We want our own 3 kW AC servo motor in the web shop, for small machine builders and people refitting older machines. They buy a drive, two cables and a motor, and expect it all to bolt up. Plan on 10,000 a year. On our 200 V drive (17.9 A continuous, 56 A peak) it must give 9.8 Nm at 3000 rpm and 29.4 Nm peak, and run up to 5000 rpm. Machines index quickly, so keep the rotor's inertia under 9 kg cm². It must know its position after a power cut, with 20 bits a turn, true to one minute of arc.

It has to fit existing machines: 130 mm square flange, four 9 mm holes for M8 screws on a 145 mm circle, pilot 110 h7 and 6 mm high, plain shaft 28 h6 with 55 mm usable and its tip 63 mm in front of the flange. Stay within 220 mm behind the flange, 130 mm above the shaft's axis and 12 kg. Our cables end in a MIL-C-5015 size 22-22 power plug and a ten-pin CM10 encoder plug. Belts pull with up to 980 N at the shaft's tip, with 392 N along the shaft in either direction. I want 20,000 h from the bearings under that, at full rating in 40 °C air with no fan. Coolant gets everywhere, so IP67 except where the shaft comes out.

Each motor ships alone by parcel. It should survive a 0.8 m drop in its carton. When one does come back, our workshop must be able to change the encoder or either connector with hand tools, without disturbing the winding or the main bearings.

---

**What the numbers ask for**

9.8 Nm at 3000 rpm is 9.8 × 314 = 3.08 kW. The hard mechanical case is the belt. Its 980 N acts 63 mm in front of the flange, so the front bearing carries more than the belt pull. Peak torque of 29.4 Nm must pass from the stator iron into the housing while everything is hot. Parcel shock adds a case that the machine never sees. If the packing holds a drop to 50 g, a rotor of about 2.3 kg pulls on its bearings with 2.3 × 50 × 9.81 = 1130 N.

**Rotor diameter: inertia against length**

For a given magnetic loading, torque follows diameter² × length, and inertia follows diameter⁴ × length. I choose a rotor 56 mm across its magnets and 90 mm long. Taken as solid steel it weighs 1.7 kg, and ½ × 1.7 × 2.8² gives 6.7 kg cm². With shaft ends and balance rings, less ten holes in the core, I expect about 7.5.

A 70 mm rotor of equal torque would be 58 mm long, but its core alone would reach 10.5 kg cm². A 48 mm rotor would need 122 mm of length, and the motor would end 228 mm behind the flange. Both break the brief.

Ten NdFeB magnets a row lie under a 0.3 mm glass-fibre band, in a 58 mm stator bore. That leaves 0.7 mm of air. At 5000 rpm each 15.9 g magnet pulls outward with about 113 N, which puts some 13 MPa into the band. Twelve slots and ten poles cog every 6°, so the two rows are staggered by 3° to oppose each other.

**Getting copper into twelve slots**

A distributed winding for ten poles needs about thirty slots. At a 58 mm bore that is 6.1 mm for each tooth and slot together, too little for 1.46 mm wire and its insulation. Twelve single-tooth coils have short ends and don't cross.

In a closed ring the winding nozzle would have to work through a 4 mm slot mouth. So each sheet is stamped as a ring, but parted between the teeth and joined by eleven 0.75 mm hinges. The bonded pack opens into a straight chain with about 12 mm between full coils, and is rolled shut after winding. Loose segments would also open the slots, but would leave twelve joints to align.

Each coil has 30 turns; two coils in series and two paths in parallel make 60 series turns a phase. With an estimated 1 mWb a pole, 1.5 × 5 × 60 × 0.933 × 0.001 × √2 = 0.59 Nm/A. That is just over 10.5 Nm at 17.9 A. At 5000 rpm the back-EMF is 179 V, still below the drive's 200 V.

Aramid liners and PPS insulators part copper from iron. A moulded guide leads 24 coil ends into a ring-shaped circuit board, which replaces hand-made joints between coils. Filled epoxy then beds the winding and carries its heat outward.

**A housing that grips hot iron**

The housing is a 6063 extrusion, 137 mm long: four flats on a round shell, with open corners for the M8 mounting screws. A 13 mm screw head clears the shell by 2 mm. A die-cast body with 1.5° of draft would lose 3.6 mm over this length, out of the 5 mm between a 120 mm stator and the 130 mm outline.

The stator is 120.2 mm across in a 120 H7 bore. Heated to 150 °C, the bore grows by about 0.36 mm, more than the greatest interference of 0.28 mm, so the housing drops on. Aluminium outgrows steel here by 0.00137 mm/K. This fit is thin when hot, as the check shows.

The shields, connector box and encoder cover have ribs, bosses and hollows, so at this volume they are die-cast in A380 and machined only at fits, seals and screw holes.

**Belt load and parcel shock**

The bearing centres are 130.5 mm apart. The front one carries 980 × 208 / 130.5 = 1562 N, the rear one 582 N. A 6306 in front also takes 392 N of thrust and 90 N of preload, so its equivalent load is 0.56 × 1562 + 1.95 × 482 = 1815 N. With a rating of 29.6 kN it lasts (29.6 / 1.815)³ million turns, or 24,100 h at 3000 rpm. A 6206, rated near 20 kN, would reach only about 7,400 h.

The front bearing locates the shaft both ways. Its inner ring lies between a shoulder and a circlip, its outer ring between the shield and a steel retainer with three M5 screws. A spring alone would not do: 90 N of preload yields to 392 N of rearward thrust, and to the 1130 N of a drop. The rear 6204 slides against a wave washer, pressed from 2.2 to 1.1 mm, so heat can lengthen the parts freely.

The shaft is C45, turned and ground. Under the belt load its circlip groove, 28.6 mm across, sees 980 × 68 / 2297 mm³ = 29 MPa. Even a notch factor of 4 makes that only 116 MPa, against some 250 MPa that C45 bears in rotating bending.

**An encoder the workshop can change**

A bare disc and reader would need their gap set on our own shaft, which moves with bearing play and heat. I buy an encoder with its own bearings. It sits on a 9 mm 1:10 cone, held by one M4 screw, and an M5 thread in its hub forces it off again. A leaf coupling stops its body from turning and allows 0.5 mm of end float. A cast cover protects it in transit.

**Keeping coolant out and leads reachable**

Each shield's spigot carries a 1.5 mm O-ring in a 1.2 mm gap. Flat HNBR gaskets, 2 mm thick, are squeezed to 1.5 mm by metal stops, so screw torque can't crush them. A ring in the pilot's front rim stands out by 0.35 mm. It seals against the floor of the machine's recess, but only if that is less than 6.35 mm deep. The shaft opening has a 47 mm recess for an optional seal.

Three 2.5 mm² ETFE leads leave the resin through a rubber bush. Their loops let the power receptacle lift 45 mm, so its crimped contacts can be released. The encoder's wires let the cover come off by 90 mm. The earth lead has its own screw on bare housing metal.

**Building it up**

1. Wind the open chain, roll it shut, and solder on the board.
2. Shrink on the housing, fit the bush and cast the resin.
3. Fit the rear shield with its O-ring and wave washer.
4. Build the rotor with both bearings and the front shield, and slide it in from the front. The 47 mm rear bearing passes the 58 mm bore.
5. Fit the connector box, encoder and cover, and store the electrical zero.

**Check against the brief**

- Rated torque: to be tested. I calculate just over 10.5 Nm at 17.9 A, but from an estimated flux and before friction and iron losses.
- Peak torque: to be tested. I estimate 29.9 Nm with saturated teeth, a margin of only 2%. If the test falls short, the stack must grow.
- 5000 rpm on 200 V: to be tested. The back-EMF is 179 V with warm magnets; cold ones may add some 9%, which leaves little voltage for torque. How much must be worked out, with field weakening in the drive.
- Inertia: met, about 7.5 of the 9 kg cm² allowed.
- Position: 20 bits and memory after a power cut are met, with turns counted on battery power. One minute of arc is to be tested on the finished motor: the encoder alone is rated at 50 arc seconds, which leaves little for errors in mounting. The shaft's cone needs a run-out limit, which the model lacks.
- Flange and plugs: met, with 130 mm square, four 9 mm holes on a 145 mm circle, and 22-22 and ten-pin CM10 receptacles. The pilot is 110 mm across and 6 mm high, but its h7 isn't in the model yet and must be added.
- Shaft: met, 28 h6 with its tip 63 mm out. The chamfer up to the step starts only behind the full 55 mm. If it started 0.5 mm sooner, a hub that goes right up to it would need a chamfered bore.
- Size and mass: met, with 196 of 220 mm behind the flange, 114 of 130 mm above the axis and 10.5 of 12 kg.
- Bearing life: 24,100 h in fatigue, but missed on grease. I estimate 8,400 h at full rating in 40 °C air, and some 20,000 h at 80% load in 30 °C air. Both bearings need a grease that lasts 20,000 / 8,400 = 2.4 times as long at this heat; PFPE may, at a higher price, if the bearing maker confirms it.
- Full rating in 40 °C air: to be tested. The encoder may reach 114 °C against its limit of 115 °C; any hotter, and it needs a higher rating. The frame may reach 116 °C, where the loosest stator fit keeps only 0.135 − 96 × 0.00137 = 0.003 mm. That can't be trusted with 29.4 Nm: the fit must be tighter, or a pin must hold the stator. A frame that hot burns at a touch: the warning label must say so, and the manual must ask the machine's builder for a guard that lets air through. Nitrile seals would also age quickly there, so all are HNBR, at a higher price. Protection from blocked cooling is missed: with no sensor in the winding, it rests on the drive's overload model, which can't notice that. A thermal switch in the winding must stop the drive. Three pins of the encoder plug are free, but the way for the switch's wires has to be worked out, and cable and drive have to be checked.
- IP67 except at the shaft: to be tested.
- 0.8 m drop: to be tested. The power receptacle stands highest, so the carton must not bear on it. Packing that keeps within 50 g still has to be designed.
- Workshop repair: met with hand tools and a contact release tool, if the spare encoder receptacle comes with its leads and plug fitted. A new encoder needs its zero stored again.

The preload is a compromise too. Length tolerances and heat may move it between about 13 and 123 N, so both bearing-seat depths are held to ±0.05 mm. At 123 N the front bearing still lasts some 22,000 h in fatigue; the bearing maker must say if 13 N is enough.

The model that follows still lacks the thermal switch, the longer-lasting grease, a stator fit or pin that holds when hot, and the limits for pilot and cone. I hold back its release for all of them.

design.py (build123d, millimetres) builds the pieces and their assembly, and ends with product, the parts list, where each made piece names the folder of its shop programs. Its other words: bodies: what moves as one, the first standing still; joins: how the copies of a body hold; joints: a tree, each at 0 in the pose drawn; flexible: thin and springy; cables: drawn only; order: each copy with the way it comes from, and how far; show: about six seconds of the product at work; stands: false if it is held, hung or bolted down; mounted: what a wall, door or bench holds; in_place: wound, tied or threaded where it sits; yearly: how many are made in a year; spec: the ratings, loads, sizes and flows of such a product; drives: what moves each axis; tools: tool points with their payload; tolerances: datums, sizes and fits that matter, by piece. Part 1 of 2:

FILE: design.py
"""AC servo motor: 3 kW, 3000 rpm, 9.8 Nm, 200 V, 130 mm flange, absolute encoder.

Motor coordinates: z runs rearward from the mounting face along the shaft, y points up.
"""
import math

from build123d import *


FRAME = 130
FRAME_CORNER = 19
MOUNT_PCD = 145
MOUNT_HOLE = 9
PILOT_D = 110
PILOT_H = 6
PLATE_T = 4
FACE_EDGE = 0.3
LUG_D = 14.4
LUG_T = 12

# Castings
STOCK = 0.6  # left on faces that are machined
DRAFT = 1.5
CORE_DRAFT = 3

# Front shield
POCKETS = 12
POCKET_INNER_R = 26.5
POCKET_OUTER_R = 47
POCKET_DEPTH = 4
POCKET_RIB = 3.8
POCKET_BOSS_R = 8.8
RECESS_D = 47  # seat for the optional 30 x 47 shaft seal
RECESS_FLOOR = 0.5
SHAFT_HOLE = 32
RING_BORE, RING_CORD = 102, 3
RING_GROOVE_R = (51.05, 54.2)
RING_GROOVE_DEPTH = 2.65
WEB_BACK = 1.5
RELIEF_D, RELIEF_Z = 64, 2.5  # room for the circlip
FRONT_HUB_D = 78
FRONT_SHELL_D = 124  # behind the flange
SHIELD_PCD = 132
SHIELD_ANGLE = 30
SHIELD_BORE, SHIELD_SINK = 11, 6.5  # DIN 974-1 for M6
RETAINER_PCD = 88
RETAINER_ANGLE = 30
RETAINER_BORE, RETAINER_SINK = 9.5, 6
BONDED_SEAL = (5.7, 9, 1)  # under each retainer screw
CLEARANCE = {2.5: 2.9, 3: 3.4, 4: 4.5, 5: 5.5, 6: 6.6}
TAP_DRILL = {2.5: 2.05, 3: 2.5, 4: 3.3, 5: 4.2, 6: 5}
PITCH = {2.5: 0.45, 3: 0.5, 4: 0.7, 5: 0.8, 6: 1}

# Housing
HOUSING_FRONT = 13
HOUSING_REAR = 150
ARM_W = 79.2
SHELL_D = 128
GROOVES = ((29, 33), (34.6, 38))  # from the middle of each flat
GROOVE_DEPTH = 2
FLUTES, FLUTE_FIRST, FLUTE_PITCH = 6, 53.4, 1.8
FLUTE_W, FLUTE_DEPTH = 1, 0.5
HOUSING_BORE = 118
PORT_TAP_DEPTH = 17
WINDOW_W, WINDOW_L, WINDOW_R, WINDOW_Z = 20, 15, 4.5, 136.5  # way for the phase leads
BUSH_WALL, BUSH_L, BUSH_FIT = 1, 7, 0.2  # lines the window
EARTH_X, EARTH_Z, EARTH_TURN = -13.5, 122, 120
SEAT_W, SEAT_FRONT, SEAT_R, SEAT_DEPTH = 52.5, 91, 5, 0.3  # milled flat for the box's gasket
SEAT_Y = FRAME / 2 - SEAT_DEPTH

# Spigots of both shields
SPIGOT_D = 121
SPIGOT_PLAY = 0.04
SPIGOT_H = 5
SPIGOT_INNER_D = 114.6
SEAL_BORE, SEAL_CORD = 118, 1.5
SEAL_GROOVE_D, SEAL_GROOVE_W = 118.6, 2

# Bearings 6306 and 6204 (bore, outside, width, ball, number of balls); 24,000 h in fatigue at 3000 rpm under both rated shaft loads, but their grease lasts only some 8,400 h at full rating in 40 C air
FRONT_BEARING = (30, 72, 19, 12.3, 8)
REAR_BEARING = (20, 47, 14, 7.9, 8)
FRONT_BEARING_Z = 5
REAR_BEARING_Z = 138
RETAINER_Z = FRONT_BEARING_Z + FRONT_BEARING[2]
RETAINER_T, RETAINER_HOLE, RETAINER_D, RETAINER_EAR = 3, 64, 84, 9.5
THREAD_COLLAR_H = 2  # drawn round each of the retainer's threads
RETAINER_NIP = 0.2  # the outer ring stands so far out of its seat; the retainer's ears spring down onto their bosses and clamp it with up to 1400 N
FRONT_HUB_Z = RETAINER_Z - RETAINER_NIP
WAVE_OD, WAVE_ID, WAVE_T = 46.6, 39.2, 0.6
WAVE_FREE, WAVE_FITTED = 2.2, 1.1  # the wave washer's free and working height: it preloads both bearings with 90 N
WAVE_Z = REAR_BEARING_Z + REAR_BEARING[2]
REAR_SEAT_FLOOR = WAVE_Z + WAVE_FITTED
DEPTH_LIMIT, LENGTH_LIMIT = 0.05, 0.1  # plus or minus: on the depth of both bearing seats; on the housing's length and between the shaft's shoulders
CIRCLIP_T, CIRCLIP_GROOVE, CIRCLIP_SLOT = 1.5, 28.6, 1.6

# Rear shield
REAR_FACE = 156
PAD_Z = 160
PAD_W, PAD_CORNER = 92, 10
REAR_HUB_D, REAR_HUB_Z = 55, 137.5
REAR_SHAFT_HOLE = 21
DISH_D, DISH_DEPTH = 50, 3  # air between shield and encoder; keeps the wall under the bearing seat even
COVER_SCREW_PITCH = 72
BASE_PCD = 64  # feet of the encoder's leaf coupling
COVER_TAP, BASE_TAP = (8.5, 10.5), (7, 9)  # thread and drill depth

# Stator: a chain of twelve hinged tooth segments, laid out straight for winding and then rolled shut
SLOTS = 12
SHEET = 0.5
SHEETS = 180
STACK = SHEET * SHEETS
STACK_Z = 38
STACK_END = STACK_Z + STACK
STATOR_D = 120
SHRINK_FIT = 0.2  # the housing goes on at 150 C
STATOR_LIMITS = [-0.03, 0.08]  # on the blanked diameter
STATOR_BORE = 58
STATOR_TURN = 5  # lets the phase leads pass midway between two coil ends
TOOTH_W = 9
TOOTH_FROM, TOOTH_TO = 31, 51.5
SLOT_MOUTH = 4
SLOT_CORNER = 0.5
HINGE_W, HINGE_HOLE, HINGE_L = 0.75, 1.5, 3.5  # the web that joins two segments; width and length of the slot that spreads its bending
TONGUE_R, TONGUE_D = 55.6, 2.4  # tongue and groove where the chain's two ends meet
PARTING = 0.01  # the lanced cuts have no width: their faces touch
PEG_R, PEG_HOLE = 54.5, 3
NOTCH_W, NOTCH_DEPTH = 4, 1.2  # keys the segments on the winder's rail, and the ring in the shrinking jig
LINER_T, LINER_OVER, FLAP_PLAY = 0.25, 2.5, 0.03
CAP_H, CAP_WALL = 9.5, 1.4
CHEEK_W = (13, 22)  # at the tooth's tip and at the yoke
CAP_RIB = 1.7  # keeps the first turn off the tooth's tip

# Winding: 30 turns a tooth, two teeth in series, two paths in parallel, star
WIRE_D, WIRE_OD = 1.4, 1.46  # IEC 60317-13, class 200: copper, and over the enamel
WIRE_PITCH = 1.5
WIRE_FIRST = (33.5, 5.5)  # along and across the tooth
WIRE_OVER, WIRE_BEND = 2, 3.7  # straight beyond the stack, and the first layer's radius round the saddle
LAYER_ENDS = (0, 11, 2, 11)  # places along the tooth at which the three layers start and turn
GUIDE_Z, GUIDE_T = STACK_END + CAP_H, 2.4
FUNNEL = (4.4, 1.6)  # mouth and throat, for each coil end
KEY_R, KEY_W, KEY_T, KEY_H = 53.7, 5.6, 1.6, 5  # between the insulators' cheeks
JOINT_ROOM = (5, 1.4)  # width and depth, under the leads' solder joints
BOARD_PEG_PCD, BOARD_PEG_D, BOARD_PEG_H, BOARD_PEG_HOLE = 86, 3, 4.5, 3.1
LINK_BOARD_Z = GUIDE_Z + GUIDE_T
LINK_BOARD_D, LINK_BOARD_HOLE, LINK_BOARD_T, LINK_BOARD_FLAT = 112, 59, 1.6, 51.5
COIL_TAIL = LINK_BOARD_Z + LINK_BOARD_T + 0.8 - STACK_Z
WIRE_HOLE, LEAD_HOLE = 1.75, 2.4
LEAD_D, LEAD_PITCH, LEAD_Y = 2.5, 6.3, 41  # the pads U, V, W lie side by side under the window
LEAD_BEND, LEAD_SLOPE = 10, 45  # forward through the window
LEAD_Z = LINK_BOARD_Z + LINK_BOARD_T + LEAD_D / 2
RESIN_FRONT, RESIN_REAR = STACK_Z - CAP_H - 0.5, HOUSING_REAR - SPIGOT_H - 0.5

# Rotor: 10 poles in two rows
POLES = 10
ROTOR_D = 56
ROTOR_FLAT = 24
ROTOR_NIB_R = 25.8
MAGNET_W, MAGNET_EDGE = 14.6, 1.6
LIGHTENING_R, LIGHTENING_HOLE = 20.5, 4  # keep the inertia low
STAGGER = 3
BAND_T = 0.3
TAB_W, TAB_R = 5.9, 14
BALANCE_D, BALANCE_T = 52, 6

# Shaft: end 28 h6 x 55
SHAFT_D = 28
SHAFT_TIP = -63
SHAFT_USABLE = 55
STEP_D = 29.9
CENTRE_D, CENTRE_PILOT, CENTRE_DEPTH = 5.4, 2.5, 6
JOURNAL_FIT = 0.01  # k5
COLLAR_D = 38
CORE_SEAT_D, CORE_FIT = 32, 0.08  # the balance rings are shrunk on
SHEET_FIT = 0.06  # the two bonded packs are warmed to 180 C and pressed on the same seat
SHEET_LIMITS = [-0.035, 0.035]  # on their punched bore
CORE_FROM, CORE_TO = STACK_Z - BALANCE_T, STACK_END + BALANCE_T
REAR_COLLAR_D = 26
TAIL_D, TAIL_Z = 18, 158
TAPER_D, TAPER, TAPER_Z, SHAFT_END = 9, 1 / 10, 160, 169  # the encoder's 9 mm 1:10 cone
KEYWAY_W, KEYWAY_FLOOR = 6, 13.7
UNDERCUT_W, UNDERCUT_DEPTH = 2, 0.25  # wheel run-out
TAIL_THREAD = 12.5

# Connector box and power receptacle: MIL-C-5015 shell 22, insert 22-22
GASKET_T, GASKET_GAP = 2, 1.5  # between machined faces
POWER_Z = 124
POWER_TOP = 114
BOX_W, BOX_FRONT = 49, 31
BOX_REAR = 24
BOX_KNEE, BOX_H = 10.8, 24.3
BOX_TOP = 41.4
BOX_WALL = 2.8
BOX_HOLE = 33  # panel cut-out for shell 22
BOSS_D = 5  # bosses at both ends of each screw hole reach through the gaskets, set their squeeze and earth the box
POWER_BARREL_D, POWER_BARREL_L = 31.75, 8  # behind the flange
POWER_FLANGE, POWER_FLANGE_T = 41.3, 3.2
POWER_SCREW_PITCH = 31.8
POWER_THREAD_D, POWER_THREAD_PITCH, POWER_THREAD_TURNS = 34.9, 25.4 / 18, 11
POWER_PIN_D, POWER_PIN_PITCH = 3.6, 9.7
CUP_DEPTH = 10
TERMINAL_T, TERMINAL_REACH, TERMINAL_TUBE = 1.6, 14, 4.2  # earth terminal
FLAT_WASHER, LOCK_WASHER = (4.3, 9, 0.8), (4.1, 7.6, 0.9)
BOX_Y = SEAT_Y + GASKET_GAP
POWER_Y = BOX_Y + BOX_H + GASKET_GAP
BOWS = {  # the leads' loops in the box: x, y, and z from the receptacle's axis
    "U": [(-10, 72, 3.5), (-15, 78.5, 5), (-13.5, 85, 11), (-1.5, 82.5, 18), (2.5, 76, 16), (3.5, 71.5, 5), (-3, 75.5, -3)],
    "V": [(-1.5, 74.5, 3), (-5, 80, 0.5), (-8, 82.5, -4), (-9.5, 76.5, -17), (-5.5, 72.5, -19), (1, 70, -16.5), (5, 72, -10)],
    "W": [(8, 71, 5.5), (15, 79.5, 4.5), (17.5, 85, -1), (14.5, 85.5, -9.5), (9.5, 77, -13.5), (8, 71, -9.5), (6.5, 70.5, -1.5)],
    "earth": [(-3, 69, -21), (-0.5, 76.5, -24), (-3.5, 85, -20), (-11.5, 84.5, -13), (-14, 76.5, -8), (-11, 73, -2.5), (-7, 75, 2.5)]}

# Encoder: a unit with its own bearings, carried by the shaft's cone and kept from turning by a leaf coupling
ENCODER_D, ENCODER_LIFT, ENCODER_H = 48, 2, 20
LEAF_W, LEAF_T, LEAF_FOOT, LEAF_FOOT_T = 12, 0.3, 8, 1.3
HUB_D, HUB_WEB = 14, (10.5, 15)  # the web takes the hub screw; its M5 thread is for forcing the hub off
HEADER_Y = 16
HEADER_W, HEADER_MOUTH = 12, 10.15  # latching header, seven ways at 1.25 mm pitch, for 125 C
HEADER_Z = PAD_Z + ENCODER_LIFT + ENCODER_H

# Encoder cover and CM10 receptacle
MOTOR_END = 196
COVER_H = MOTOR_END - PAD_Z
COVER_RECESS_D = 87  # holds the gasket; the flange's corners bear on the shield
COVER_D, COVER_WALL, COVER_FLANGE = 82, 2.5, 4
TOWER_W, TOWER_TOP = 25, 46
SIGNAL_Z = 184
SIGNAL_FLANGE, SIGNAL_FLANGE_T, SIGNAL_SCREW_PITCH, SIGNAL_HOLE = 21, 2, 15.2, 13
SIGNAL_TAIL = 11
SIGNAL_TAP = (6, 6.9)  # blind: thread and drill depth
SIGNAL_CORD, SIGNAL_SEAT_D, SIGNAL_SEAT_DEPTH = 1.5, 16.5, 1.15

# Labels: width, length, middle
LABEL_T = 0.2
RATING_PLATE = (36.4, 26, 60.4)
WARNING_LABEL = (41, 20, 29.2)

UP = (Align.CENTER, Align.CENTER, Align.MIN)
DOWN = (Align.CENTER, Align.CENTER, Align.MAX)


def lean(height, degrees):
    return height * math.tan(math.radians(degrees))


def polar(radius, degrees):
    return radius * math.cos(math.radians(degrees)), radius * math.sin(math.radians(degrees))


def around(diameter, count, first):
    return [polar(diameter / 2, first + 360 * k / count) for k in range(count)]


def square(pitch):
    return [(x * pitch / 2, y * pitch / 2) for x, y in ((1, 1), (-1, 1), (-1, -1), (1, -1))]


def at_height(points, z):
    return [(x, y, z) for x, y in points]


MOUNT_HOLES = around(MOUNT_PCD, 4, 45)
SHIELD_SCREWS = around(SHIELD_PCD, 4, SHIELD_ANGLE)
SPARE_PORTS = around(SHIELD_PCD, 4, -SHIELD_ANGLE)
RETAINER_SCREWS = around(RETAINER_PCD, 3, RETAINER_ANGLE)
COVER_SCREWS = square(COVER_SCREW_PITCH)
BASE_SCREWS = around(BASE_PCD, 2, 0)
POWER_SCREWS = square(POWER_SCREW_PITCH)
SIGNAL_SCREWS = square(SIGNAL_SCREW_PITCH)
TEETH = [STATOR_TURN + 360 * k / SLOTS for k in range(SLOTS)]
SEAM, *HINGES = [360 * (k - 0.5) / SLOTS for k in range(SLOTS)]
HINGE_R = (STATOR_D + SHRINK_FIT - HINGE_HOLE) / 2 - HINGE_W
BOARD_PEGS = around(BOARD_PEG_PCD, 3, 90)[1:]
JOINT_R = (SPIGOT_D + FRAME) / 4  # middle of the faces on which the shields seat
LEAD_PADS = [(k * LEAD_PITCH, LEAD_Y) for k in (-1, 0, 1)]


def half_section(points, rounded=(), radius=1):
    """A section (radius, z) for revolving about z; the corners with the given numbers are rounded."""
    with BuildSketch(Plane.XZ) as section:
        Polygon(*points, align=None)
        if rounded:
            fillet([section.vertices().sort_by_distance((*points[k], 0))[0] for k in rounded], radius)
    return section.sketch


def cored(face, depth, angle, floor_radius):
    """The hollow that a core leaves: the face sunk along z (against it for a negative depth), with draft and a rounded floor."""
    with BuildPart() as core:
        extrude(face, amount=depth, dir=(0, 0, 1))
        draft(core.faces().sort_by(Axis.Z)[1:-1], Plane.XY.offset(face.center().Z), math.copysign(angle, depth))
        fillet(core.edges().group_by(Axis.Z)[-1 if depth > 0 else 0], floor_radius)
    return core.part


def cross_outline(inset=0, shell=SHELL_D):
    """The body's outline: four flats on a round shell, the corners left free for the mounting bolts."""
    with BuildSketch() as cross:
        RectangleRounded(FRAME - 2 * inset, ARM_W - 2 * inset, 0.6)
        RectangleRounded(ARM_W - 2 * inset, FRAME - 2 * inset, 0.6)
        Circle(shell / 2)
        fillet([v for v in cross.vertices() if abs(math.hypot(v.X, v.Y) - shell / 2) < 0.01], 3)
    return cross.sketch


def pad_outline(inset=0):
    with BuildSketch() as pad:
        Rectangle(PAD_W - 2 * inset, PAD_W - 2 * inset)
        chamfer(pad.vertices(), PAD_CORNER - inset / 2)
        fillet(pad.vertices(), 3)
    return pad.sketch


def spigot_waste(face, way):
    """What is turned off round a shield's spigot, which stands on the joint face at z = face."""
    r, groove, land = (SPIGOT_D - SPIGOT_PLAY) / 2, SEAL_GROOVE_D / 2, (SPIGOT_H - SEAL_GROOVE_W) / 2
    rows = [(FRAME, 0), (r, 0), (r, land), (groove, land), (groove, land + SEAL_GROOVE_W), (r, land + SEAL_GROOVE_W),
            (r, SPIGOT_H - 0.5), (r - 0.5, SPIGOT_H), (SPIGOT_INNER_D / 2 - 2, SPIGOT_H), (SPIGOT_INNER_D / 2 - 2, SPIGOT_H + 2), (FRAME, SPIGOT_H + 2)]
    return half_section([(radius, face + way * h) for radius, h in rows])


def pocket_outlines():
    with BuildSketch() as pockets:
        Circle(POCKET_OUTER_R)
        Circle(POCKET_INNER_R, mode=Mode.SUBTRACT)
        with PolarLocations(0, POCKETS // 2, angular_range=180):
            Rectangle(PILOT_D, POCKET_RIB, mode=Mode.SUBTRACT)
        with Locations(*RETAINER_SCREWS):
            Circle(POCKET_BOSS_R, mode=Mode.SUBTRACT)
        fillet(pockets.vertices(), 3)
    return pockets.sketch


def arm_cores():
    """Hollows that keep the walls even where the front shield's arms meet the housing."""
    wall = 2.4
    with BuildSketch() as cores:
        with PolarLocations(0, 4):
            Rectangle(ARM_W - 2 * wall, FRAME / 2 - wall, align=(Align.CENTER, Align.MIN))
        Circle(SPIGOT_D / 2 + 0.8, mode=Mode.SUBTRACT)
        with PolarLocations(0, 2, angular_range=180):
            Rectangle(FRAME, 28, mode=Mode.SUBTRACT)
        with PolarLocations(FRAME / 2, 4):
            with Locations((0, SHIELD_SCREWS[0][1] + 2)):
                Rectangle(40, SHIELD_BORE + 8, mode=Mode.SUBTRACT)
        fillet(cores.vertices(), 1.2)
    return cores.sketch


def front_shield_casting():
    face, pilot, joint = -STOCK, -PILOT_H - STOCK, HOUSING_FRONT + STOCK
    hub_end, spigot_end, seat = FRONT_HUB_Z + STOCK, joint + SPIGOT_H, FRONT_BEARING[1] / 2
    with BuildPart() as casting:
        with BuildSketch(Plane.XY.offset(face)):
            RectangleRounded(FRAME, FRAME, FRAME_CORNER)
        extrude(amount=PLATE_T - face, taper=DRAFT)
        extrude(Pos(0, 0, PLATE_T) * cross_outline(0.2, FRONT_SHELL_D + 0.5), amount=joint - PLATE_T, taper=DRAFT)
        with Locations(*at_height(MOUNT_HOLES, PLATE_T)):
            Cone(LUG_D / 2 + 0.4, LUG_D / 2, LUG_T - PLATE_T, align=UP)
        with BuildSketch(Plane.XY.offset(PLATE_T)):  # ribs that tie the lugs to the shell
            with PolarLocations(FRONT_SHELL_D / 2 + 2, 4, 45):
                Rectangle(8, 6)
        extrude(amount=LUG_T - PLATE_T - 1, taper=CORE_DRAFT)
        Cylinder(SPIGOT_INNER_D / 2 + 1, 2 * spigot_end, mode=Mode.SUBTRACT)
        # pilot, web, bearing hub and spigot
        revolve(half_section([
            (SHAFT_HOLE / 2 - STOCK, RECESS_FLOOR - STOCK), (RECESS_D / 2 - 0.75, RECESS_FLOOR - STOCK), (RECESS_D / 2 - 0.3, pilot),
            (RING_GROOVE_R[0] + 0.3, pilot), (RING_GROOVE_R[0] + 0.6, pilot + RING_GROOVE_DEPTH),
            (RING_GROOVE_R[1] - 0.6, pilot + RING_GROOVE_DEPTH), (RING_GROOVE_R[1] - 0.3, pilot),
            (PILOT_D / 2 + 0.4, pilot), (PILOT_D / 2 + 0.7, face), (SPIGOT_D / 2 + 0.6, face), (SPIGOT_D / 2 + 0.6, joint),
            (SPIGOT_D / 2 + 0.35, spigot_end), (SPIGOT_INNER_D / 2 + 0.5, spigot_end), (SPIGOT_INNER_D / 2 - 0.3, WEB_BACK),
            (FRONT_HUB_D / 2 + 0.8, WEB_BACK), (FRONT_HUB_D / 2, hub_end), (seat - 0.2, hub_end), (seat - 0.8, FRONT_BEARING_Z + STOCK),
            (RELIEF_D / 2, FRONT_BEARING_Z + STOCK), (RELIEF_D / 2 - 0.3, RELIEF_Z), (SHAFT_HOLE / 2 - STOCK + 0.3, RELIEF_Z)], (13, 14), 1.5), Axis.Z)
        # ribs and retainer bosses behind the web
        with BuildSketch(Plane.XY.offset(WEB_BACK)):
            with PolarLocations((FRONT_HUB_D + SPIGOT_INNER_D) / 4, 6, RETAINER_ANGLE):
                Rectangle((SPIGOT_INNER_D - FRONT_HUB_D) / 2 + 3, 3.4)
        extrude(amount=10, taper=CORE_DRAFT)
        with Locations(*at_height(RETAINER_SCREWS, WEB_BACK)):
            Cone(6.9, 6.2, hub_end - WEB_BACK, align=UP)
        add([cored(Pos(0, 0, pilot) * pocket, POCKET_DEPTH + STOCK, 6, 2) for pocket in pocket_outlines().faces()], mode=Mode.SUBTRACT)
        # cored leads for the holes
        with Locations(*at_height(MOUNT_HOLES, face)):
            Cone(MOUNT_HOLE / 2 - 0.9, MOUNT_HOLE / 2 - 0.25, LUG_T - face, align=UP, mode=Mode.SUBTRACT)
        with Locations(*at_height(SHIELD_SCREWS, face)):
            Cone(SHIELD_BORE / 2 - 0.3, SHIELD_BORE / 2 - 0.8, SHIELD_SINK, align=UP, mode=Mode.SUBTRACT)
        with Locations(*at_height(RETAINER_SCREWS, pilot)):
            Cone(RETAINER_BORE / 2 - 0.3, RETAINER_BORE / 2 - 0.7, RETAINER_SINK, align=UP, mode=Mode.SUBTRACT)
        with Locations(*at_height(RETAINER_SCREWS, hub_end)):
            Cone(1.9, 2.5, 19, align=DOWN, mode=Mode.SUBTRACT)
            Cone(4.3, 4.45, THREAD_COLLAR_H + STOCK + 0.3, align=DOWN, mode=Mode.SUBTRACT)  # takes the retainer's collar
        with Locations(*at_height(SHIELD_SCREWS, joint)):
            Cone(CLEARANCE[6] / 2 - 0.7, CLEARANCE[6] / 2 - 0.25, joint - face - SHIELD_SINK, align=DOWN, mode=Mode.SUBTRACT)
        add([cored(Pos(0, 0, joint) * core, 4.5 - joint, 2.5, 0.6) for core in arm_cores().faces()], mode=Mode.SUBTRACT)
    return casting.part


def make_front_shield():
    seat, pilot, recess = FRONT_BEARING[1] / 2, PILOT_D / 2, RECESS_D / 2
    with BuildPart() as shield:
        add(front_shield_casting())
        # turned from the front: mounting face, pilot, seal recess, shaft hole
        revolve(half_section([
            (FRAME, 0), (pilot, 0), (pilot, -PILOT_H + 0.3), (pilot - 0.3, -PILOT_H), (recess + 0.3, -PILOT_H), (recess, -PILOT_H + 0.3),
            (recess, RECESS_FLOOR), (SHAFT_HOLE / 2, RECESS_FLOOR), (SHAFT_HOLE / 2, FRONT_BEARING_Z), (0, FRONT_BEARING_Z),
            (0, -2 * PILOT_H), (FRAME, -2 * PILOT_H)]), Axis.Z, mode=Mode.SUBTRACT)
        chamfer(shield.faces().filter_by_position(Axis.Z, -0.01, 0.01).sort_by(SortBy.AREA)[-1].outer_wire().edges(), FACE_EDGE)
        # turned from behind: spigot with its O-ring groove, bearing seat 72 H7
        revolve(spigot_waste(HOUSING_FRONT, 1), Axis.Z, mode=Mode.SUBTRACT)
        revolve(half_section([
            (0, FRONT_BEARING_Z), (seat, FRONT_BEARING_Z), (seat, FRONT_HUB_Z - 0.5), (seat + 0.5, FRONT_HUB_Z), (pilot, FRONT_HUB_Z),
            (pilot, FRONT_HUB_Z + 2), (0, FRONT_HUB_Z + 2)]), Axis.Z, mode=Mode.SUBTRACT)
        with BuildSketch(Plane.XY.offset(-PILOT_H)):
            Circle(RING_GROOVE_R[1])
            Circle(RING_GROOVE_R[0], mode=Mode.SUBTRACT)
        extrude(amount=RING_GROOVE_DEPTH, mode=Mode.SUBTRACT)
        with Locations(*MOUNT_HOLES):
            Hole(MOUNT_HOLE / 2)
        with Locations(*SHIELD_SCREWS):
            Cylinder(SHIELD_BORE / 2, SHIELD_SINK, align=UP, mode=Mode.SUBTRACT)
            Hole(CLEARANCE[6] / 2)
        with Locations(*at_height(RETAINER_SCREWS, -PILOT_H)):
            Cylinder(RETAINER_BORE / 2, RETAINER_SINK, align=UP, mode=Mode.SUBTRACT)
            Hole(CLEARANCE[5] / 2)
    return shield.part


def housing_section():
    with BuildSketch() as section:
        add(cross_outline())
        with PolarLocations(0, 4):
            for inner, outer in GROOVES:
                with Locations(*[(side * (inner + outer) / 2, FRAME / 2) for side in (1, -1)]):
                    RectangleRounded(outer - inner, 2 * GROOVE_DEPTH, 0.6, mode=Mode.SUBTRACT)
            with Locations(*[(FLUTE_FIRST + k * FLUTE_PITCH, side * ARM_W / 2) for k in range(FLUTES) for side in (1, -1)]):
                Polygon((FLUTE_W / 2, 0), (0, FLUTE_DEPTH), (-FLUTE_W / 2, 0), (0, -FLUTE_DEPTH), align=None, mode=Mode.SUBTRACT)
        Circle(HOUSING_BORE / 2, mode=Mode.SUBTRACT)
        with Locations(*SHIELD_SCREWS, *SPARE_PORTS):  # screw ports
            Circle(TAP_DRILL[6] / 2, mode=Mode.SUBTRACT)
    return section.sketch


def make_housing():
    spigot, seat, bore, deep = SPIGOT_D / 2, STATOR_D / 2, HOUSING_BORE / 2, SPIGOT_H + 0.5
    with BuildPart() as housing:
        extrude(Pos(0, 0, HOUSING_FRONT) * housing_section(), amount=HOUSING_REAR - HOUSING_FRONT)
        # spigot bores 121 H7 with lead-ins for the O-rings, stator seat 120 H7 up to a relieved shoulder
        revolve(half_section([
            (0, HOUSING_FRONT), (spigot + 0.4, HOUSING_FRONT), (spigot, HOUSING_FRONT + 1), (spigot, HOUSING_FRONT + deep), (seat, HOUSING_FRONT + deep + 1),
            (seat, STACK_END - UNDERCUT_W), (seat + UNDERCUT_DEPTH, STACK_END - UNDERCUT_W), (seat + UNDERCUT_DEPTH, STACK_END),
            (bore - 1, STACK_END), (bore - 1, HOUSING_REAR - deep), (spigot, HOUSING_REAR - deep),
            (spigot, HOUSING_REAR - 1), (spigot + 0.4, HOUSING_REAR), (0, HOUSING_REAR)]), Axis.Z, mode=Mode.SUBTRACT)
        with Locations(*at_height(SHIELD_SCREWS, HOUSING_FRONT), *at_height(SHIELD_SCREWS, HOUSING_REAR - PORT_TAP_DEPTH)):
            Cylinder(6 / 2, PORT_TAP_DEPTH, align=UP, mode=Mode.SUBTRACT)
        # under the connector box
        top = Plane.XZ.offset(-FRAME / 2)
        with BuildSketch(top):
            with Locations((0, SEAT_FRONT)):
                RectangleRounded(SEAT_W, HOUSING_REAR, SEAT_R, align=(Align.CENTER, Align.MIN))
        extrude(amount=SEAT_DEPTH, mode=Mode.SUBTRACT)
        with BuildSketch(top):
            with Locations((0, WINDOW_Z)):
                RectangleRounded(WINDOW_W, WINDOW_L, WINDOW_R)
            with Locations((EARTH_X, EARTH_Z)):
                Circle(4 / 2)
            with Locations(*[(x, POWER_Z + z) for x, z in POWER_SCREWS]):
                Circle(3 / 2)
        extrude(amount=12, mode=Mode.SUBTRACT)
    return housing.part


def make_lead_bush():
    """Keeps the phase leads off the window's edges; z = 0 lies on the housing."""
    with BuildSketch() as window:
        RectangleRounded(WINDOW_W, WINDOW_L, WINDOW_R)
    with BuildPart() as bush:
        extrude(offset(window.sketch, BUSH_WALL, mode=Mode.PRIVATE), amount=BUSH_WALL)
        extrude(offset(window.sketch, BUSH_FIT, mode=Mode.PRIVATE), amount=-BUSH_L)
        chamfer(bush.edges().group_by(Axis.Z)[0], 0.4)
        extrude(offset(window.sketch, -BUSH_WALL, mode=Mode.PRIVATE), amount=BUSH_L, both=True, mode=Mode.SUBTRACT)
    return bush.part


def rear_shield_casting():
    joint, pad, seat = HOUSING_REAR - STOCK, PAD_Z + STOCK, REAR_BEARING[1] / 2
    spigot_end, hub_end, floor = joint - SPIGOT_H, REAR_HUB_Z - STOCK, REAR_SEAT_FLOOR - STOCK
    with BuildPart() as casting:
        extrude(Pos(0, 0, joint) * cross_outline(), amount=REAR_FACE - joint, taper=1)
        extrude(Pos(0, 0, REAR_FACE) * pad_outline(), amount=pad - REAR_FACE, taper=CORE_DRAFT)
        fillet(casting.faces().filter_by(Plane.XY).sort_by(Axis.Z)[1].inner_wires()[0].edges(), 1)
        # dished inside, spigot and bearing hub
        with Locations((0, 0, joint)):
            Cylinder(SPIGOT_INNER_D / 2 + 1, 3, align=UP, mode=Mode.SUBTRACT)
            Cylinder(DISH_D / 2 + 1, pad - joint, align=UP, mode=Mode.SUBTRACT)
        add(cored(Pos(0, 0, joint + 3) * pad_outline(4).face(), REAR_FACE - joint - 3, 10, 1), mode=Mode.SUBTRACT)
        revolve(half_section([(SPIGOT_INNER_D / 2, joint + 3), (SPIGOT_INNER_D / 2 + 0.5, spigot_end), (SPIGOT_D / 2 + 0.35, spigot_end),
                              (SPIGOT_D / 2 + 0.6, joint), (SPIGOT_D / 2 + 0.6, joint + 3)]), Axis.Z)
        revolve(half_section([
            (REAR_SHAFT_HOLE / 2 - STOCK, floor), (seat - 0.8, floor), (seat - 0.2, hub_end), (REAR_HUB_D / 2, hub_end), (REAR_HUB_D / 2 + 0.7, REAR_FACE),
            (REAR_HUB_D / 2 + 3, REAR_FACE), (REAR_HUB_D / 2 + 3, pad), (DISH_D / 2, pad), (DISH_D / 2 - 0.5, PAD_Z - DISH_DEPTH),
            (REAR_SHAFT_HOLE / 2 - 0.2, PAD_Z - DISH_DEPTH)], (4,), 1.5), Axis.Z)
        # bosses for the tapped holes
        with Locations(*at_height(COVER_SCREWS, REAR_FACE)):
            Cone(3.5, 4.1, 9, align=DOWN)
        with Locations(*at_height(COVER_SCREWS, pad)):
            Cone(1.25, 1.55, 7.5, align=DOWN, mode=Mode.SUBTRACT)
        with BuildSketch(Plane.XY.offset(REAR_FACE)):
            with PolarLocations(BASE_PCD / 2 - 2, len(BASE_SCREWS)):
                SlotCenterToCenter(4, 7)
        extrude(amount=-7.5, taper=CORE_DRAFT)
    return casting.part


def make_rear_shield():
    seat, floor, hole = REAR_BEARING[1] / 2, REAR_SEAT_FLOOR, REAR_SHAFT_HOLE / 2
    with BuildPart() as shield:
        add(rear_shield_casting())
        revolve(spigot_waste(HOUSING_REAR, -1), Axis.Z, mode=Mode.SUBTRACT)
        # bearing seat 47 H7, shaft hole and encoder pad
        revolve(half_section([
            (0, REAR_HUB_Z - 2), (REAR_HUB_D / 2 + 2, REAR_HUB_Z - 2), (REAR_HUB_D / 2 + 2, REAR_HUB_Z), (seat + 0.5, REAR_HUB_Z), (seat, REAR_HUB_Z + 0.5),
            (seat, floor), (hole, floor), (hole, PAD_Z), (FRAME, PAD_Z), (FRAME, PAD_Z + 2), (0, PAD_Z + 2)]), Axis.Z, mode=Mode.SUBTRACT)
        with Locations(*at_height(SHIELD_SCREWS, REAR_FACE)):
            Hole(CLEARANCE[6] / 2)
        for places, size, (thread, drilled) in ((COVER_SCREWS, 4, COVER_TAP), (BASE_SCREWS, 3, BASE_TAP)):
            with Locations(*at_height(places, PAD_Z)):
                Hole(size / 2, thread)
                Hole(TAP_DRILL[size] / 2, drilled)
    return shield.part


def retainer_outline():
    with BuildSketch() as outline:
        Circle(RETAINER_D / 2)
        with PolarLocations(RETAINER_PCD / 2 - RETAINER_EAR, 3, RETAINER_ANGLE):
            SlotCenterToCenter(2 * RETAINER_EAR, 2 * RETAINER_EAR)
        fillet([v for v in outline.vertices() if abs(math.hypot(v.X, v.Y) - RETAINER_D / 2) < 0.01 and abs(v.Y) > 1], 4)
    return outline.sketch


def make_bearing_retainer():
    with BuildPart() as retainer:
        extrude(retainer_outline(), amount=RETAINER_T)
        Hole(RETAINER_HOLE / 2)
        with Locations(*RETAINER_SCREWS):
            Cylinder((5 + RETAINER_T) / 2, THREAD_COLLAR_H, align=DOWN)
            Hole(5 / 2)
    return retainer.part


def slot_corners(inset=0):
    """Corners of the half slot beside the tooth that lies along x: under its tip, at the yoke, and in the slot's middle."""
    return [(TOOTH_FROM + inset, TOOTH_W / 2 + inset), (TOOTH_TO - inset, TOOTH_W / 2 + inset), beside_middle(TOOTH_TO - inset, inset)]


def beside_middle(x, gap):
    """The place at x along the tooth that lies gap short of the slot's middle plane."""
    return x, lean(x, 180 / SLOTS) - gap / math.cos(math.pi / SLOTS)


def slot_outline():
    """The slot that follows the tooth on x; its mouth reaches into the bore."""
    side = [beside_middle(STATOR_BORE / 2 - 3, SLOT_MOUTH / 2), beside_middle(TOOTH_FROM, SLOT_MOUTH / 2), *slot_corners()]
    other = [tuple(Vector(x, -y).rotate(Axis.Z, 360 / SLOTS))[:2] for x, y in side[:-1]]
    with BuildSketch() as slot:
        Polygon(*side, *reversed(other), align=None)
        fillet([slot.vertices().sort_by_distance(half[k])[0] for half in (side, other) for k in (2, 3)], SLOT_CORNER)
    return slot.sketch


def back_notch():
    with BuildSketch() as notch:
        with Locations((STATOR_D / 2, 0)):
            RectangleRounded(2 * NOTCH_DEPTH, NOTCH_W, 0.4)
    return notch.sketch


def stator_outline():
    """The ring as it lies shut, a tooth on x."""
    with BuildSketch() as ring:
        Circle((STATOR_D + SHRINK_FIT) / 2)
        Circle(STATOR_BORE / 2, mode=Mode.SUBTRACT)
        with PolarLocations(0, SLOTS):
            add([slot_outline(), back_notch()], mode=Mode.SUBTRACT)
    return ring.sketch


def seam_line():
    """The cut between the chain's two ends, along x."""
    with BuildLine() as seam:
        Line((TOOTH_TO, 0), (TONGUE_R - TONGUE_D / 2, 0))
        tongue = CenterArc((TONGUE_R, 0), TONGUE_D / 2, 180, -180)
        Line(tongue @ 1, (HINGE_R, 0))
    return seam.wire()


def seam_notch():
    """Stands in place of a twelfth hinge."""
    with BuildSketch() as notch:
        with Locations(polar(HINGE_R + 1.5, SEAM)):
            SlotCenterToCenter(3, HINGE_HOLE, rotation=SEAM)
    return notch.sketch


def make_stator_lamination():
    """Laid out straight, its teeth stand 31 mm apart, and 12 mm stay free between two full coils for the winding nozzle."""
    with BuildSketch() as seam:
        with BuildLine():
            offset(seam_line(), PARTING / 2)
        make_face()
    with BuildPart() as lamination:
        with BuildSketch():
            add(stator_outline())
            with PolarLocations(PEG_R, SLOTS):
                Circle(PEG_HOLE / 2, mode=Mode.SUBTRACT)
            with Locations(*[Rot(0, 0, a) * Pos(HINGE_R, 0) for a in HINGES]):
                SlotOverall(HINGE_L, HINGE_HOLE, rotation=90, mode=Mode.SUBTRACT)
                Rectangle(HINGE_R - TOOTH_TO, PARTING, align=(Align.MAX, Align.CENTER), mode=Mode.SUBTRACT)
            add([Rot(0, 0, SEAM) * seam.sketch, seam_notch()], mode=Mode.SUBTRACT)
        extrude(amount=SHEET)
    return lamination.part


def liner_line(inset):
    """The liner's fold line, so far inside the iron: under the tooth's tip, along flank and yoke, and back over the coil."""
    root, yoke, middle = slot_corners(inset)
    return [(root[0], lean(TOOTH_FROM, 180 / SLOTS) - LINER_T), root, yoke,
            beside_middle(middle[0], inset + FLAP_PLAY), beside_middle(TOOTH_FROM + 2 * LINER_T + lean(inset, 180 / SLOTS), inset + FLAP_PLAY)]


def make_slot_liner():
    """Wraps one side of a coil. Its flap is folded down after winding, and parts the coil from its neighbour."""
    with BuildPart() as liner:
        with BuildSketch():
            with BuildLine():
                FilletPolyline(*liner_line(0), radius=SLOT_CORNER)
                FilletPolyline(*liner_line(LINER_T), radius=SLOT_CORNER - LINER_T)
                for end in (0, -1):
                    Line(liner_line(0)[end], liner_line(LINER_T)[end])
            make_face()
        extrude(amount=STACK / 2 + LINER_OVER, both=True)
    return liner.part


def make_tooth_insulator():
    """Sits on a tooth's end, x along the tooth: a cored saddle between two cheeks, and a foot with a peg."""
    saddle, crown = TOOTH_W / 2, WIRE_OVER + WIRE_BEND - WIRE_PITCH / 2
    with BuildPart() as cap:
        with BuildSketch(Plane.YZ.offset(TOOTH_FROM - 0.5)) as section:
            Rectangle(TOOTH_W, crown, align=(Align.CENTER, Align.MIN))
            fillet(section.vertices().group_by(Axis.Y)[-1], WIRE_BEND - WIRE_FIRST[1] + saddle)
        extrude(amount=TOOTH_TO - TOOTH_FROM + 1)
        with BuildSketch():
            with Locations((TOOTH_FROM - CAP_WALL / 2, 0)):
                Rectangle(CAP_WALL, CHEEK_W[0])
            with Locations((TOOTH_TO + CAP_WALL / 2, 0)):
                Rectangle(CAP_WALL, CHEEK_W[1])
        extrude(amount=CAP_H, taper=1)
        with BuildSketch():
            with Locations((TOOTH_FROM + (CAP_RIB - 0.5) / 2, 0)), GridLocations(0, saddle - 0.8, 1, 3):
                Rectangle(CAP_RIB + 0.5, 1.2)
        extrude(amount=CAP_H - 2, taper=0.5)
        with Locations((TOOTH_TO + 1, 0)):
            Box(PEG_R + 2.5 - TOOTH_TO - 1, 6, CAP_WALL, align=(Align.MIN, Align.CENTER, Align.MIN))
        with Locations((PEG_R, 0)):
            Cone(PEG_HOLE / 2 - 0.2, PEG_HOLE / 2 - 0.05, 2, align=DOWN)
        with BuildSketch():
            with Locations(((TOOTH_FROM + TOOTH_TO) / 2, 0)):
                Rectangle(TOOTH_TO - TOOTH_FROM - 0.8, TOOTH_W - 2 * CAP_WALL)
        extrude(amount=crown - CAP_WALL, taper=CORE_DRAFT, mode=Mode.SUBTRACT)
    return cap.part


def coil_wires():
    """The places (along, across the tooth) of the coil's straight wires, in the order of winding."""
    places = []
    for layer, (first, last) in enumerate(zip(LAYER_ENDS, LAYER_ENDS[1:])):
        step = 1 if last > first else -1
        across = WIRE_FIRST[1] + layer * WIRE_PITCH
        row = [(WIRE_FIRST[0] + k * WIRE_PITCH, side * across) for k in range(first, last + step, step) for side in (-1, 1)]
        places += row[layer > 0:len(row) - (layer < len(LAYER_ENDS) - 2)]
    return places


def end_turn_radius(here, there):
    return WIRE_BEND + (abs(here[1]) + abs(there[1])) / 2 - WIRE_FIRST[1]


def wire_corner(start, end, heading, onward, radius):
    """A quarter round; at the rear it also steps half a pitch along the tooth, evenly."""
    if start.X == end.X:
        return Edge.make_tangent_arc(start, heading, end)
    centre, step = start + onward * radius, Vector(end.X - start.X, 0, 0)
    places = [centre - onward * polar(radius, a)[0] + heading * polar(radius, a)[1] + step * a / 90 for a in (0, 10, 27, 45, 63, 80, 90)]
    return Edge.make_spline(places, tangents=[heading, onward], scale=False)


def make_coil():
    """Starts and ends behind the connection board; z = 0 is the stack's front."""
    wires = coil_wires()
    with BuildPart() as coil:
        with BuildLine() as path:
            start = Vector(*wires[0], COIL_TAIL)
            for k, (here, there) in enumerate(zip(wires, wires[1:])):
                out, z = (Vector(0, 0, 1), STACK + WIRE_OVER) if k % 2 else (Vector(0, 0, -1), -WIRE_OVER)
                up, down, radius = Vector(*here, z), Vector(*there, z), end_turn_radius(here, there)
                across = Vector(0, math.copysign(1, there[1]), 0)
                inward = across * radius + Vector((there[0] - here[0]) / 2, 0, 0)
                crown = up + out * radius + inward, down + out * radius - inward
                Line(start, up)
                add(wire_corner(up, crown[0], out, across, radius))
                Line(*crown)
                add(wire_corner(crown[1], down, across, -out, radius))
                start = down
            Line(start, (*wires[-1], COIL_TAIL))
        with BuildSketch(Plane.XY.offset(COIL_TAIL)):
            with Locations(wires[0]):
                Circle(WIRE_OD / 2)
        sweep(path=path.wire())
    return coil.part


def coil_tails(tooth):
    """Where a coil's start and finish pass the wire guide and the connection board."""
    return [tuple(Vector(*coil_wires()[k]).rotate(Axis.Z, TEETH[tooth]))[:2] for k in (0, -1)]


COIL_TAILS = [tail for tooth in range(SLOTS) for tail in coil_tails(tooth)]


def make_wire_guide():
    """Lies on the insulators, keyed between their cheeks. It funnels the coil ends to the board, locates the board, and keeps its joints off the coils."""
    with BuildPart() as guide:
        Cylinder(LINK_BOARD_D / 2, GUIDE_T, align=UP)
        Hole(LINK_BOARD_HOLE / 2)
        with Locations(*COIL_TAILS):
            Cone(FUNNEL[0] / 2, FUNNEL[1] / 2, GUIDE_T, align=UP, mode=Mode.SUBTRACT)
        with BuildSketch():
            with PolarLocations(KEY_R, 3, STATOR_TURN + 180 / SLOTS):
                Rectangle(KEY_T, KEY_W)
        extrude(amount=-KEY_H, taper=CORE_DRAFT)
        with Locations(*at_height(BOARD_PEGS, GUIDE_T)):
            Cone(BOARD_PEG_D / 2, BOARD_PEG_D / 2 - 0.1, BOARD_PEG_H, align=UP)
        chamfer(guide.edges().group_by(Axis.Z)[-1], 0.6)
        with BuildSketch(Plane.XY.offset(GUIDE_T)):
            with Locations((0, LEAD_Y)):
                SlotCenterToCenter(2 * LEAD_PITCH, JOINT_ROOM[0])
        extrude(amount=-JOINT_ROOM[1], taper=CORE_DRAFT, mode=Mode.SUBTRACT)
    return guide.part


def board_outline():
    with BuildSketch() as outline:
        Circle(LINK_BOARD_D / 2)
        Circle(LINK_BOARD_HOLE / 2, mode=Mode.SUBTRACT)
        with Locations((0, LINK_BOARD_FLAT)):
            Rectangle(LINK_BOARD_D, LINK_BOARD_D, align=(Align.CENTER, Align.MIN), mode=Mode.SUBTRACT)
    return outline.sketch


def make_connection_board():
    with BuildPart() as board:
        extrude(board_outline(), amount=LINK_BOARD_T)
        for places, size in ((COIL_TAILS, WIRE_HOLE), (LEAD_PADS, LEAD_HOLE), (BOARD_PEGS, BOARD_PEG_HOLE)):
            with Locations(*places):
                Hole(size / 2)
    return board.part


def lead_way(x):
    """A phase lead from its pad, over the board's flat and slanting out through the bush: places and directions."""
    cos, sin = polar(1, LEAD_SLOPE)
    y, z, top = LINK_BOARD_FLAT + LEAD_BEND * sin, LEAD_Z - LEAD_BEND * (1 - cos), SEAT_Y + BUSH_WALL
    return [((x, LEAD_Y, LEAD_Z), (0, 1, 0)), ((x, LINK_BOARD_FLAT, LEAD_Z), (0, 1, 0)),
            ((x, y, z), (0, cos, -sin)), ((x, top, z - lean(top - y, LEAD_SLOPE)), (0, cos, -sin))]


def wound_tooth():
    """The room that a tooth's liners, insulators and coil take; z = 0 is the stack's middle."""
    wire, liner, cap = WIRE_PITCH / 2, make_slot_liner(), Pos(0, 0, STACK / 2) * make_tooth_insulator()
    with BuildPart() as tooth:
        add([liner, cap, Rot(180, 0, 0) * liner, Rot(180, 0, 0) * cap])
        for start, layers in ((TOOTH_FROM - 0.5, 1), (WIRE_FIRST[0] + LAYER_ENDS[2] * WIRE_PITCH - 1, 3)):
            grown = layers * WIRE_PITCH - wire
            with BuildSketch(Plane.YZ.offset(start)):
                RectangleRounded(2 * (WIRE_FIRST[1] + grown), STACK + 2 * (WIRE_OVER + WIRE_BEND + grown), WIRE_BEND + grown)
            extrude(amount=TOOTH_TO + 0.5 - start)
        with Locations(*[(*coil_wires()[k], STACK / 2) for k in (0, -1)]):
            Box(WIRE_PITCH, WIRE_PITCH, COIL_TAIL - STACK, align=UP)
    return tooth.part

def make_stator_resin():
    """Cast in the housing under vacuum, round a mandrel, the tapped holes plugged. It beds coils, board and leads, and seals the lead bush."""
    # it also fills the gaps between the turns
    bore, seat, behind, top = STATOR_BORE / 2, STATOR_D / 2, HOUSING_BORE / 2, Plane.XZ.offset(-SEAT_Y)
    with BuildPart() as resin:
        revolve(half_section([(bore, RESIN_FRONT), (seat, RESIN_FRONT), (seat, STACK_END), (behind, STACK_END), (behind, RESIN_REAR), (bore, RESIN_REAR)]), Axis.Z)
        with BuildSketch(top):
            with Locations((0, WINDOW_Z)):
                RectangleRounded(WINDOW_W - BUSH_WALL, WINDOW_L - BUSH_WALL, WINDOW_R - BUSH_WALL / 2)
        extrude(amount=BUSH_L + 1)
        add(Pos(0, SEAT_Y, WINDOW_Z) * Rot(-90, 0, 0) * make_lead_bush(), mode=Mode.SUBTRACT)
        extrude(Pos(0, 0, STACK_Z) * Rot(0, 0, STATOR_TURN) * stator_outline(), amount=STACK, mode=Mode.SUBTRACT)
        with Locations((0, 0, STACK_Z + STACK / 2)), PolarLocations(0, SLOTS, STATOR_TURN):
            add(wound_tooth(), mode=Mode.SUBTRACT)
        add([Pos(0, 0, GUIDE_Z) * make_wire_guide(), Pos(0, 0, LINK_BOARD_Z) * make_connection_board()], mode=Mode.SUBTRACT)
        for x, y in LEAD_PADS:
            pad, flat, slant, out = (Vector(place) for place, way in lead_way(x))
            with BuildLine():
                Line(pad, flat)
                TangentArc(flat, slant, tangent=(0, 1, 0))
                Line(slant, out + (out - slant))
            with BuildSketch(Plane(pad, z_dir=(0, 1, 0))):
                Circle(LEAD_D / 2 + 0.05)
            sweep(mode=Mode.SUBTRACT)
    return resin.solids().sort_by(SortBy.VOLUME)[-1]


def cone_radius(z):
    return (TAPER_D - (z - TAPER_Z) * TAPER) / 2


def shaft_outline():
    """(radius, z) from the tip to the tail."""
    end, step, collar, rear_collar, tail = SHAFT_D / 2, STEP_D / 2, COLLAR_D / 2, REAR_COLLAR_D / 2, TAIL_D / 2
    front, rear = (FRONT_BEARING[0] + JOURNAL_FIT) / 2, (REAR_BEARING[0] + JOURNAL_FIT) / 2
    core, clip = (CORE_SEAT_D + CORE_FIT) / 2, CIRCLIP_GROOVE / 2
    shoulder, clip_z = SHAFT_TIP + SHAFT_USABLE, FRONT_BEARING_Z - CIRCLIP_SLOT

    def undercut(r, z, way):
        return [(r, z + way * UNDERCUT_W), (r - UNDERCUT_DEPTH, z + way * UNDERCUT_W), (r - UNDERCUT_DEPTH, z)][::-way]

    return [(end - 0.5, SHAFT_TIP), (end, SHAFT_TIP + 0.5), (end, shoulder), (step, shoulder + step - end),
            (step, clip_z), (clip, clip_z), (clip, FRONT_BEARING_Z), (front, FRONT_BEARING_Z), *undercut(front, RETAINER_Z, -1),
            (collar, RETAINER_Z), (collar, CORE_FROM), *undercut(core, CORE_FROM, 1), (core, CORE_TO - 0.5), (core - 0.5, CORE_TO),
            (rear_collar, CORE_TO), (rear_collar, REAR_BEARING_Z), *undercut(rear, REAR_BEARING_Z, 1), (rear, WAVE_Z), (tail, WAVE_Z + 2),
            (tail, TAIL_Z), *undercut(TAPER_D / 2, TAIL_Z, 1), (cone_radius(SHAFT_END - 0.5), SHAFT_END - 0.5), (cone_radius(SHAFT_END) - 0.5, SHAFT_END)]


def make_shaft():
    with BuildPart() as shaft:
        revolve(half_section([(0, SHAFT_TIP), *shaft_outline(), (0, SHAFT_END)]), Axis.Z)
        with Locations(Plane.XY.offset(SHAFT_TIP).reverse()):
            CounterSinkHole(CENTRE_PILOT / 2, CENTRE_D / 2, CENTRE_DEPTH, 60)
        with Locations((0, 0, SHAFT_END)):  # hub screw
            CounterSinkHole(4 / 2, CENTRE_D / 2, TAIL_THREAD, 60)
            Hole(TAP_DRILL[4] / 2, TAIL_THREAD + 3)
        with BuildSketch(Plane.XZ.offset(-KEYWAY_FLOOR)):  # takes the laminations' tab
            with Locations((0, (STACK_Z + CORE_TO) / 2)):
                SlotCenterToCenter(CORE_TO - STACK_Z, KEYWAY_W, rotation=90)
        extrude(amount=-KEYWAY_W, mode=Mode.SUBTRACT)
    return shaft.part


def rotor_outline():
    with BuildSketch() as outline:
        Circle(ROTOR_NIB_R)
        with PolarLocations(ROTOR_FLAT + 2, POLES, 90 + STAGGER / 2):
            Rectangle(4, MAGNET_W + 0.1, mode=Mode.SUBTRACT)
    return outline.sketch


def rotor_bore():
    with BuildSketch() as bore:
        Circle((CORE_SEAT_D + CORE_FIT - SHEET_FIT) / 2)
        with Locations((0, TAB_R + 2)):
            RectangleRounded(TAB_W, 4, 0.5, mode=Mode.SUBTRACT)
    return bore.sketch


def make_rotor_lamination():
    """The poles lie half the stagger off the tab, so the rear pack is the front one turned over."""
    with BuildPart() as lamination:
        extrude(rotor_outline(), amount=SHEET)
        extrude(rotor_bore(), amount=SHEET, mode=Mode.SUBTRACT)
        with PolarLocations(LIGHTENING_R, POLES, 90):
            Hole(LIGHTENING_HOLE / 2)
    return lamination.part


def make_balance_ring():
    with BuildPart() as ring:
        Cylinder(BALANCE_D / 2, BALANCE_T, align=UP)
        Hole(CORE_SEAT_D / 2)
        chamfer(ring.edges().filter_by(GeomType.CIRCLE), 0.5)
    return ring.part


def box_sections(inset, top):
    """Outlines of the connector box, as cast, at its foot, knee and top; z up, y rearward."""
    slope = lean(BOX_KNEE, DRAFT + 1)
    rows = [(-STOCK, BOX_W, -BOX_FRONT, BOX_REAR), (BOX_KNEE - inset / 3, BOX_W - 2 * slope, slope - BOX_FRONT, BOX_REAR - slope),
            (top, BOX_TOP + inset / 2, -BOX_TOP / 2 - inset, BOX_TOP / 2 + inset / 4)]
    sections = []
    for z, width, front, rear in rows:
        with BuildSketch(Plane.XY.offset(z)) as section:
            with Locations((0, (front + rear) / 2)):
                RectangleRounded(width - 2 * inset, rear - front - 2 * inset, 1.5)
        sections.append(section.sketch)
    return sections


def box_posts(grow=0):
    with BuildSketch() as posts:
        with Locations(*[(x + math.copysign(5, x), y) for x, y in POWER_SCREWS]):
            SlotCenterToCenter(10, 2 * (3.2 + grow))
    return posts.sketch


def connector_box_casting():
    top, boss = BOX_H + STOCK, BOSS_D / 2 + 0.3
    outside, inside = box_sections(0, top), box_sections(BOX_WALL, BOX_H - BOX_WALL)
    with BuildPart() as room:
        loft(inside, ruled=True)
        extrude(Pos(0, 0, BOX_H) * box_posts(0.6), amount=-BOX_H - 1, taper=DRAFT, mode=Mode.SUBTRACT)
    with BuildPart() as casting:
        loft(outside, ruled=True)
        fillet(casting.edges().filter_by_position(Axis.Z, BOX_KNEE - 0.1, BOX_KNEE + 0.1), 1.2)
        add(room.part, mode=Mode.SUBTRACT)
        with Locations((0, 0, top)):
            Cone(BOX_HOLE / 2, BOX_HOLE / 2 + 0.3, BOX_WALL + STOCK, align=DOWN, mode=Mode.SUBTRACT)
        with Locations(*at_height(POWER_SCREWS, -STOCK)):
            Cone(boss - 0.1, boss + 0.1, GASKET_GAP, align=DOWN)
        with Locations(*at_height(POWER_SCREWS, top + GASKET_GAP)):
            Cone(boss + 0.1, boss - 0.1, GASKET_GAP, align=DOWN)
            Cone(1.25, 1.6, 9, align=DOWN, mode=Mode.SUBTRACT)
    return casting.part


def make_connector_box():
    with BuildPart() as box:
        add(connector_box_casting())
        # both gasket faces and their bosses are milled
        for face in (Plane.XY.reverse(), Plane.XY.offset(BOX_H)):
            with BuildSketch(face):
                Rectangle(2 * BOX_W, 2 * BOX_W)
                with Locations(*POWER_SCREWS):
                    Circle(BOSS_D / 2, mode=Mode.SUBTRACT)
            extrude(amount=2 * GASKET_GAP, mode=Mode.SUBTRACT)
            split(bisect_by=face.offset(GASKET_GAP), keep=Keep.BOTTOM)
        with Locations(*at_height(POWER_SCREWS, BOX_H)):
            Hole(CLEARANCE[3] / 2)
    return box.part


def box_gasket_outline():
    with BuildSketch() as gasket:
        with Locations((0, (BOX_REAR - BOX_FRONT) / 2)):
            RectangleRounded(BOX_W + 1.5, BOX_FRONT + BOX_REAR + 2, 2)
            Rectangle(BOX_W - 2 * BOX_WALL, BOX_FRONT + BOX_REAR - 2 * BOX_WALL, mode=Mode.SUBTRACT)
        with Locations(*[(x + math.copysign(2, x), y + 1.5 * (y > 0)) for x, y in POWER_SCREWS]):
            RectangleRounded(13.6, 12.6, 2.5)
        with Locations(*POWER_SCREWS):
            Circle(BOSS_D / 2 + 0.2, mode=Mode.SUBTRACT)
    return gasket.sketch


def make_box_gasket():
    with BuildPart() as gasket:
        extrude(box_gasket_outline(), amount=GASKET_T)
    return gasket.part


def make_receptacle_gasket():
    with BuildPart() as gasket:
        with BuildSketch():
            RectangleRounded(BOX_TOP + 1, BOX_TOP + 1, 3)
            Circle(BOX_HOLE / 2, mode=Mode.SUBTRACT)
            with Locations(*POWER_SCREWS):
                Circle(BOSS_D / 2 + 0.2, mode=Mode.SUBTRACT)
        extrude(amount=GASKET_T)
    return gasket.part


def encoder_cover_casting():
    room = COVER_D / 2 - COVER_WALL
    with BuildSketch(Plane.XY.offset(-STOCK)) as tower:
        RectangleRounded(TOWER_W + 1, TOWER_TOP + 0.85, 2.5, align=(Align.CENTER, Align.MIN))
    with BuildPart() as casting:
        with Locations((0, 0, -STOCK)):
            Cone(COVER_D / 2, COVER_D / 2 - lean(COVER_H, DRAFT), COVER_H + STOCK, align=UP)
        fillet(casting.edges().group_by(Axis.Z)[-1], 3)
        extrude(Pos(0, 0, -STOCK) * pad_outline(), amount=COVER_FLANGE + STOCK, taper=DRAFT)
        fillet(casting.faces().filter_by(Plane.XY).sort_by(Axis.Z)[1].inner_wires()[0].edges(), 1.5)
        extrude(tower.sketch, amount=COVER_H + STOCK, taper=0.9)
        revolve(half_section([(0, -STOCK), (room, -STOCK), (room - lean(COVER_H, DRAFT), COVER_H - COVER_WALL), (0, COVER_H - COVER_WALL)], (2,), 1), Axis.Z, mode=Mode.SUBTRACT)
        with Locations((0, 0, -STOCK)):
            Cone(COVER_RECESS_D / 2 - 0.3, COVER_RECESS_D / 2 - STOCK, GASKET_GAP, align=UP, mode=Mode.SUBTRACT)
    return casting.part


def make_encoder_cover():
    with BuildPart() as cover:
        add(encoder_cover_casting())
        split(bisect_by=Plane.XY)
        Cylinder(COVER_RECESS_D / 2, GASKET_GAP, align=UP, mode=Mode.SUBTRACT)
        with Locations(*at_height(COVER_SCREWS, COVER_FLANGE)):
            Hole(CLEARANCE[4] / 2)
        seat = Plane(origin=(0, TOWER_TOP, SIGNAL_Z - PAD_Z), x_dir=(1, 0, 0), z_dir=(0, 1, 0))
        with Locations(seat):
            Box(TOWER_W + 5, TOWER_W, 2, align=UP, mode=Mode.SUBTRACT)
            Cylinder(SIGNAL_HOLE / 2, SIGNAL_TAIL, align=DOWN, mode=Mode.SUBTRACT)
            Cylinder(SIGNAL_SEAT_D / 2, SIGNAL_SEAT_DEPTH, align=DOWN, mode=Mode.SUBTRACT)
            with Locations(*SIGNAL_SCREWS):
                Cylinder(2.5 / 2, SIGNAL_TAP[0], align=DOWN, mode=Mode.SUBTRACT)
                Cylinder(TAP_DRILL[2.5] / 2, SIGNAL_TAP[1], align=DOWN, mode=Mode.SUBTRACT)
    return cover.part


def make_cover_gasket():
    with BuildPart() as gasket:
        with BuildSketch():
            Circle(COVER_RECESS_D / 2 - 0.3)
            Circle(COVER_D / 2 - COVER_WALL, mode=Mode.SUBTRACT)
        extrude(amount=GASKET_T)
    return gasket.part


def make_label(width, length):
    with BuildPart() as label:
        with BuildSketch():
            RectangleRounded(width, length, 1)
        extrude(amount=LABEL_T)
    return label.part


def make_rating_plate():
    return make_label(*RATING_PLATE[:2])


def make_warning_label():
    return make_label(*WARNING_LABEL[:2])


# Bought parts

def make_ring(inner, outer, height, edge=0):
    with BuildPart() as ring:
        Cylinder(outer / 2, height, align=UP)
        Hole(inner / 2)
        if edge:
            chamfer(ring.edges().filter_by(GeomType.CIRCLE), edge)
    return ring.part


def make_inner_ring(bore, outside, width, ball, balls):
    """With the balls."""
    pitch = (bore + outside) / 2
    with BuildPart() as ring:
        add(make_ring(bore, pitch - 0.6 * ball, width, 0.3))
        with Locations(*at_height(around(pitch, balls, 90), width / 2)):
            Sphere(ball / 2)
    return ring.part


def make_outer_ring(bore, outside, width, ball):
    """With its raceway and both seals."""
    pitch = (bore + outside) / 2
    with BuildPart() as ring:
        add(make_ring(pitch + 0.6 * ball, outside, width, 0.3))
        with Locations((0, 0, width / 2)):
            Torus(pitch / 2, ball / 2 + 0.05, mode=Mode.SUBTRACT)
        with Locations((0, 0, 0.5), (0, 0, width - 1.3)):
            add(make_ring(pitch - 0.6 * ball + 0.6, pitch + ball, 0.8))
    return ring.part
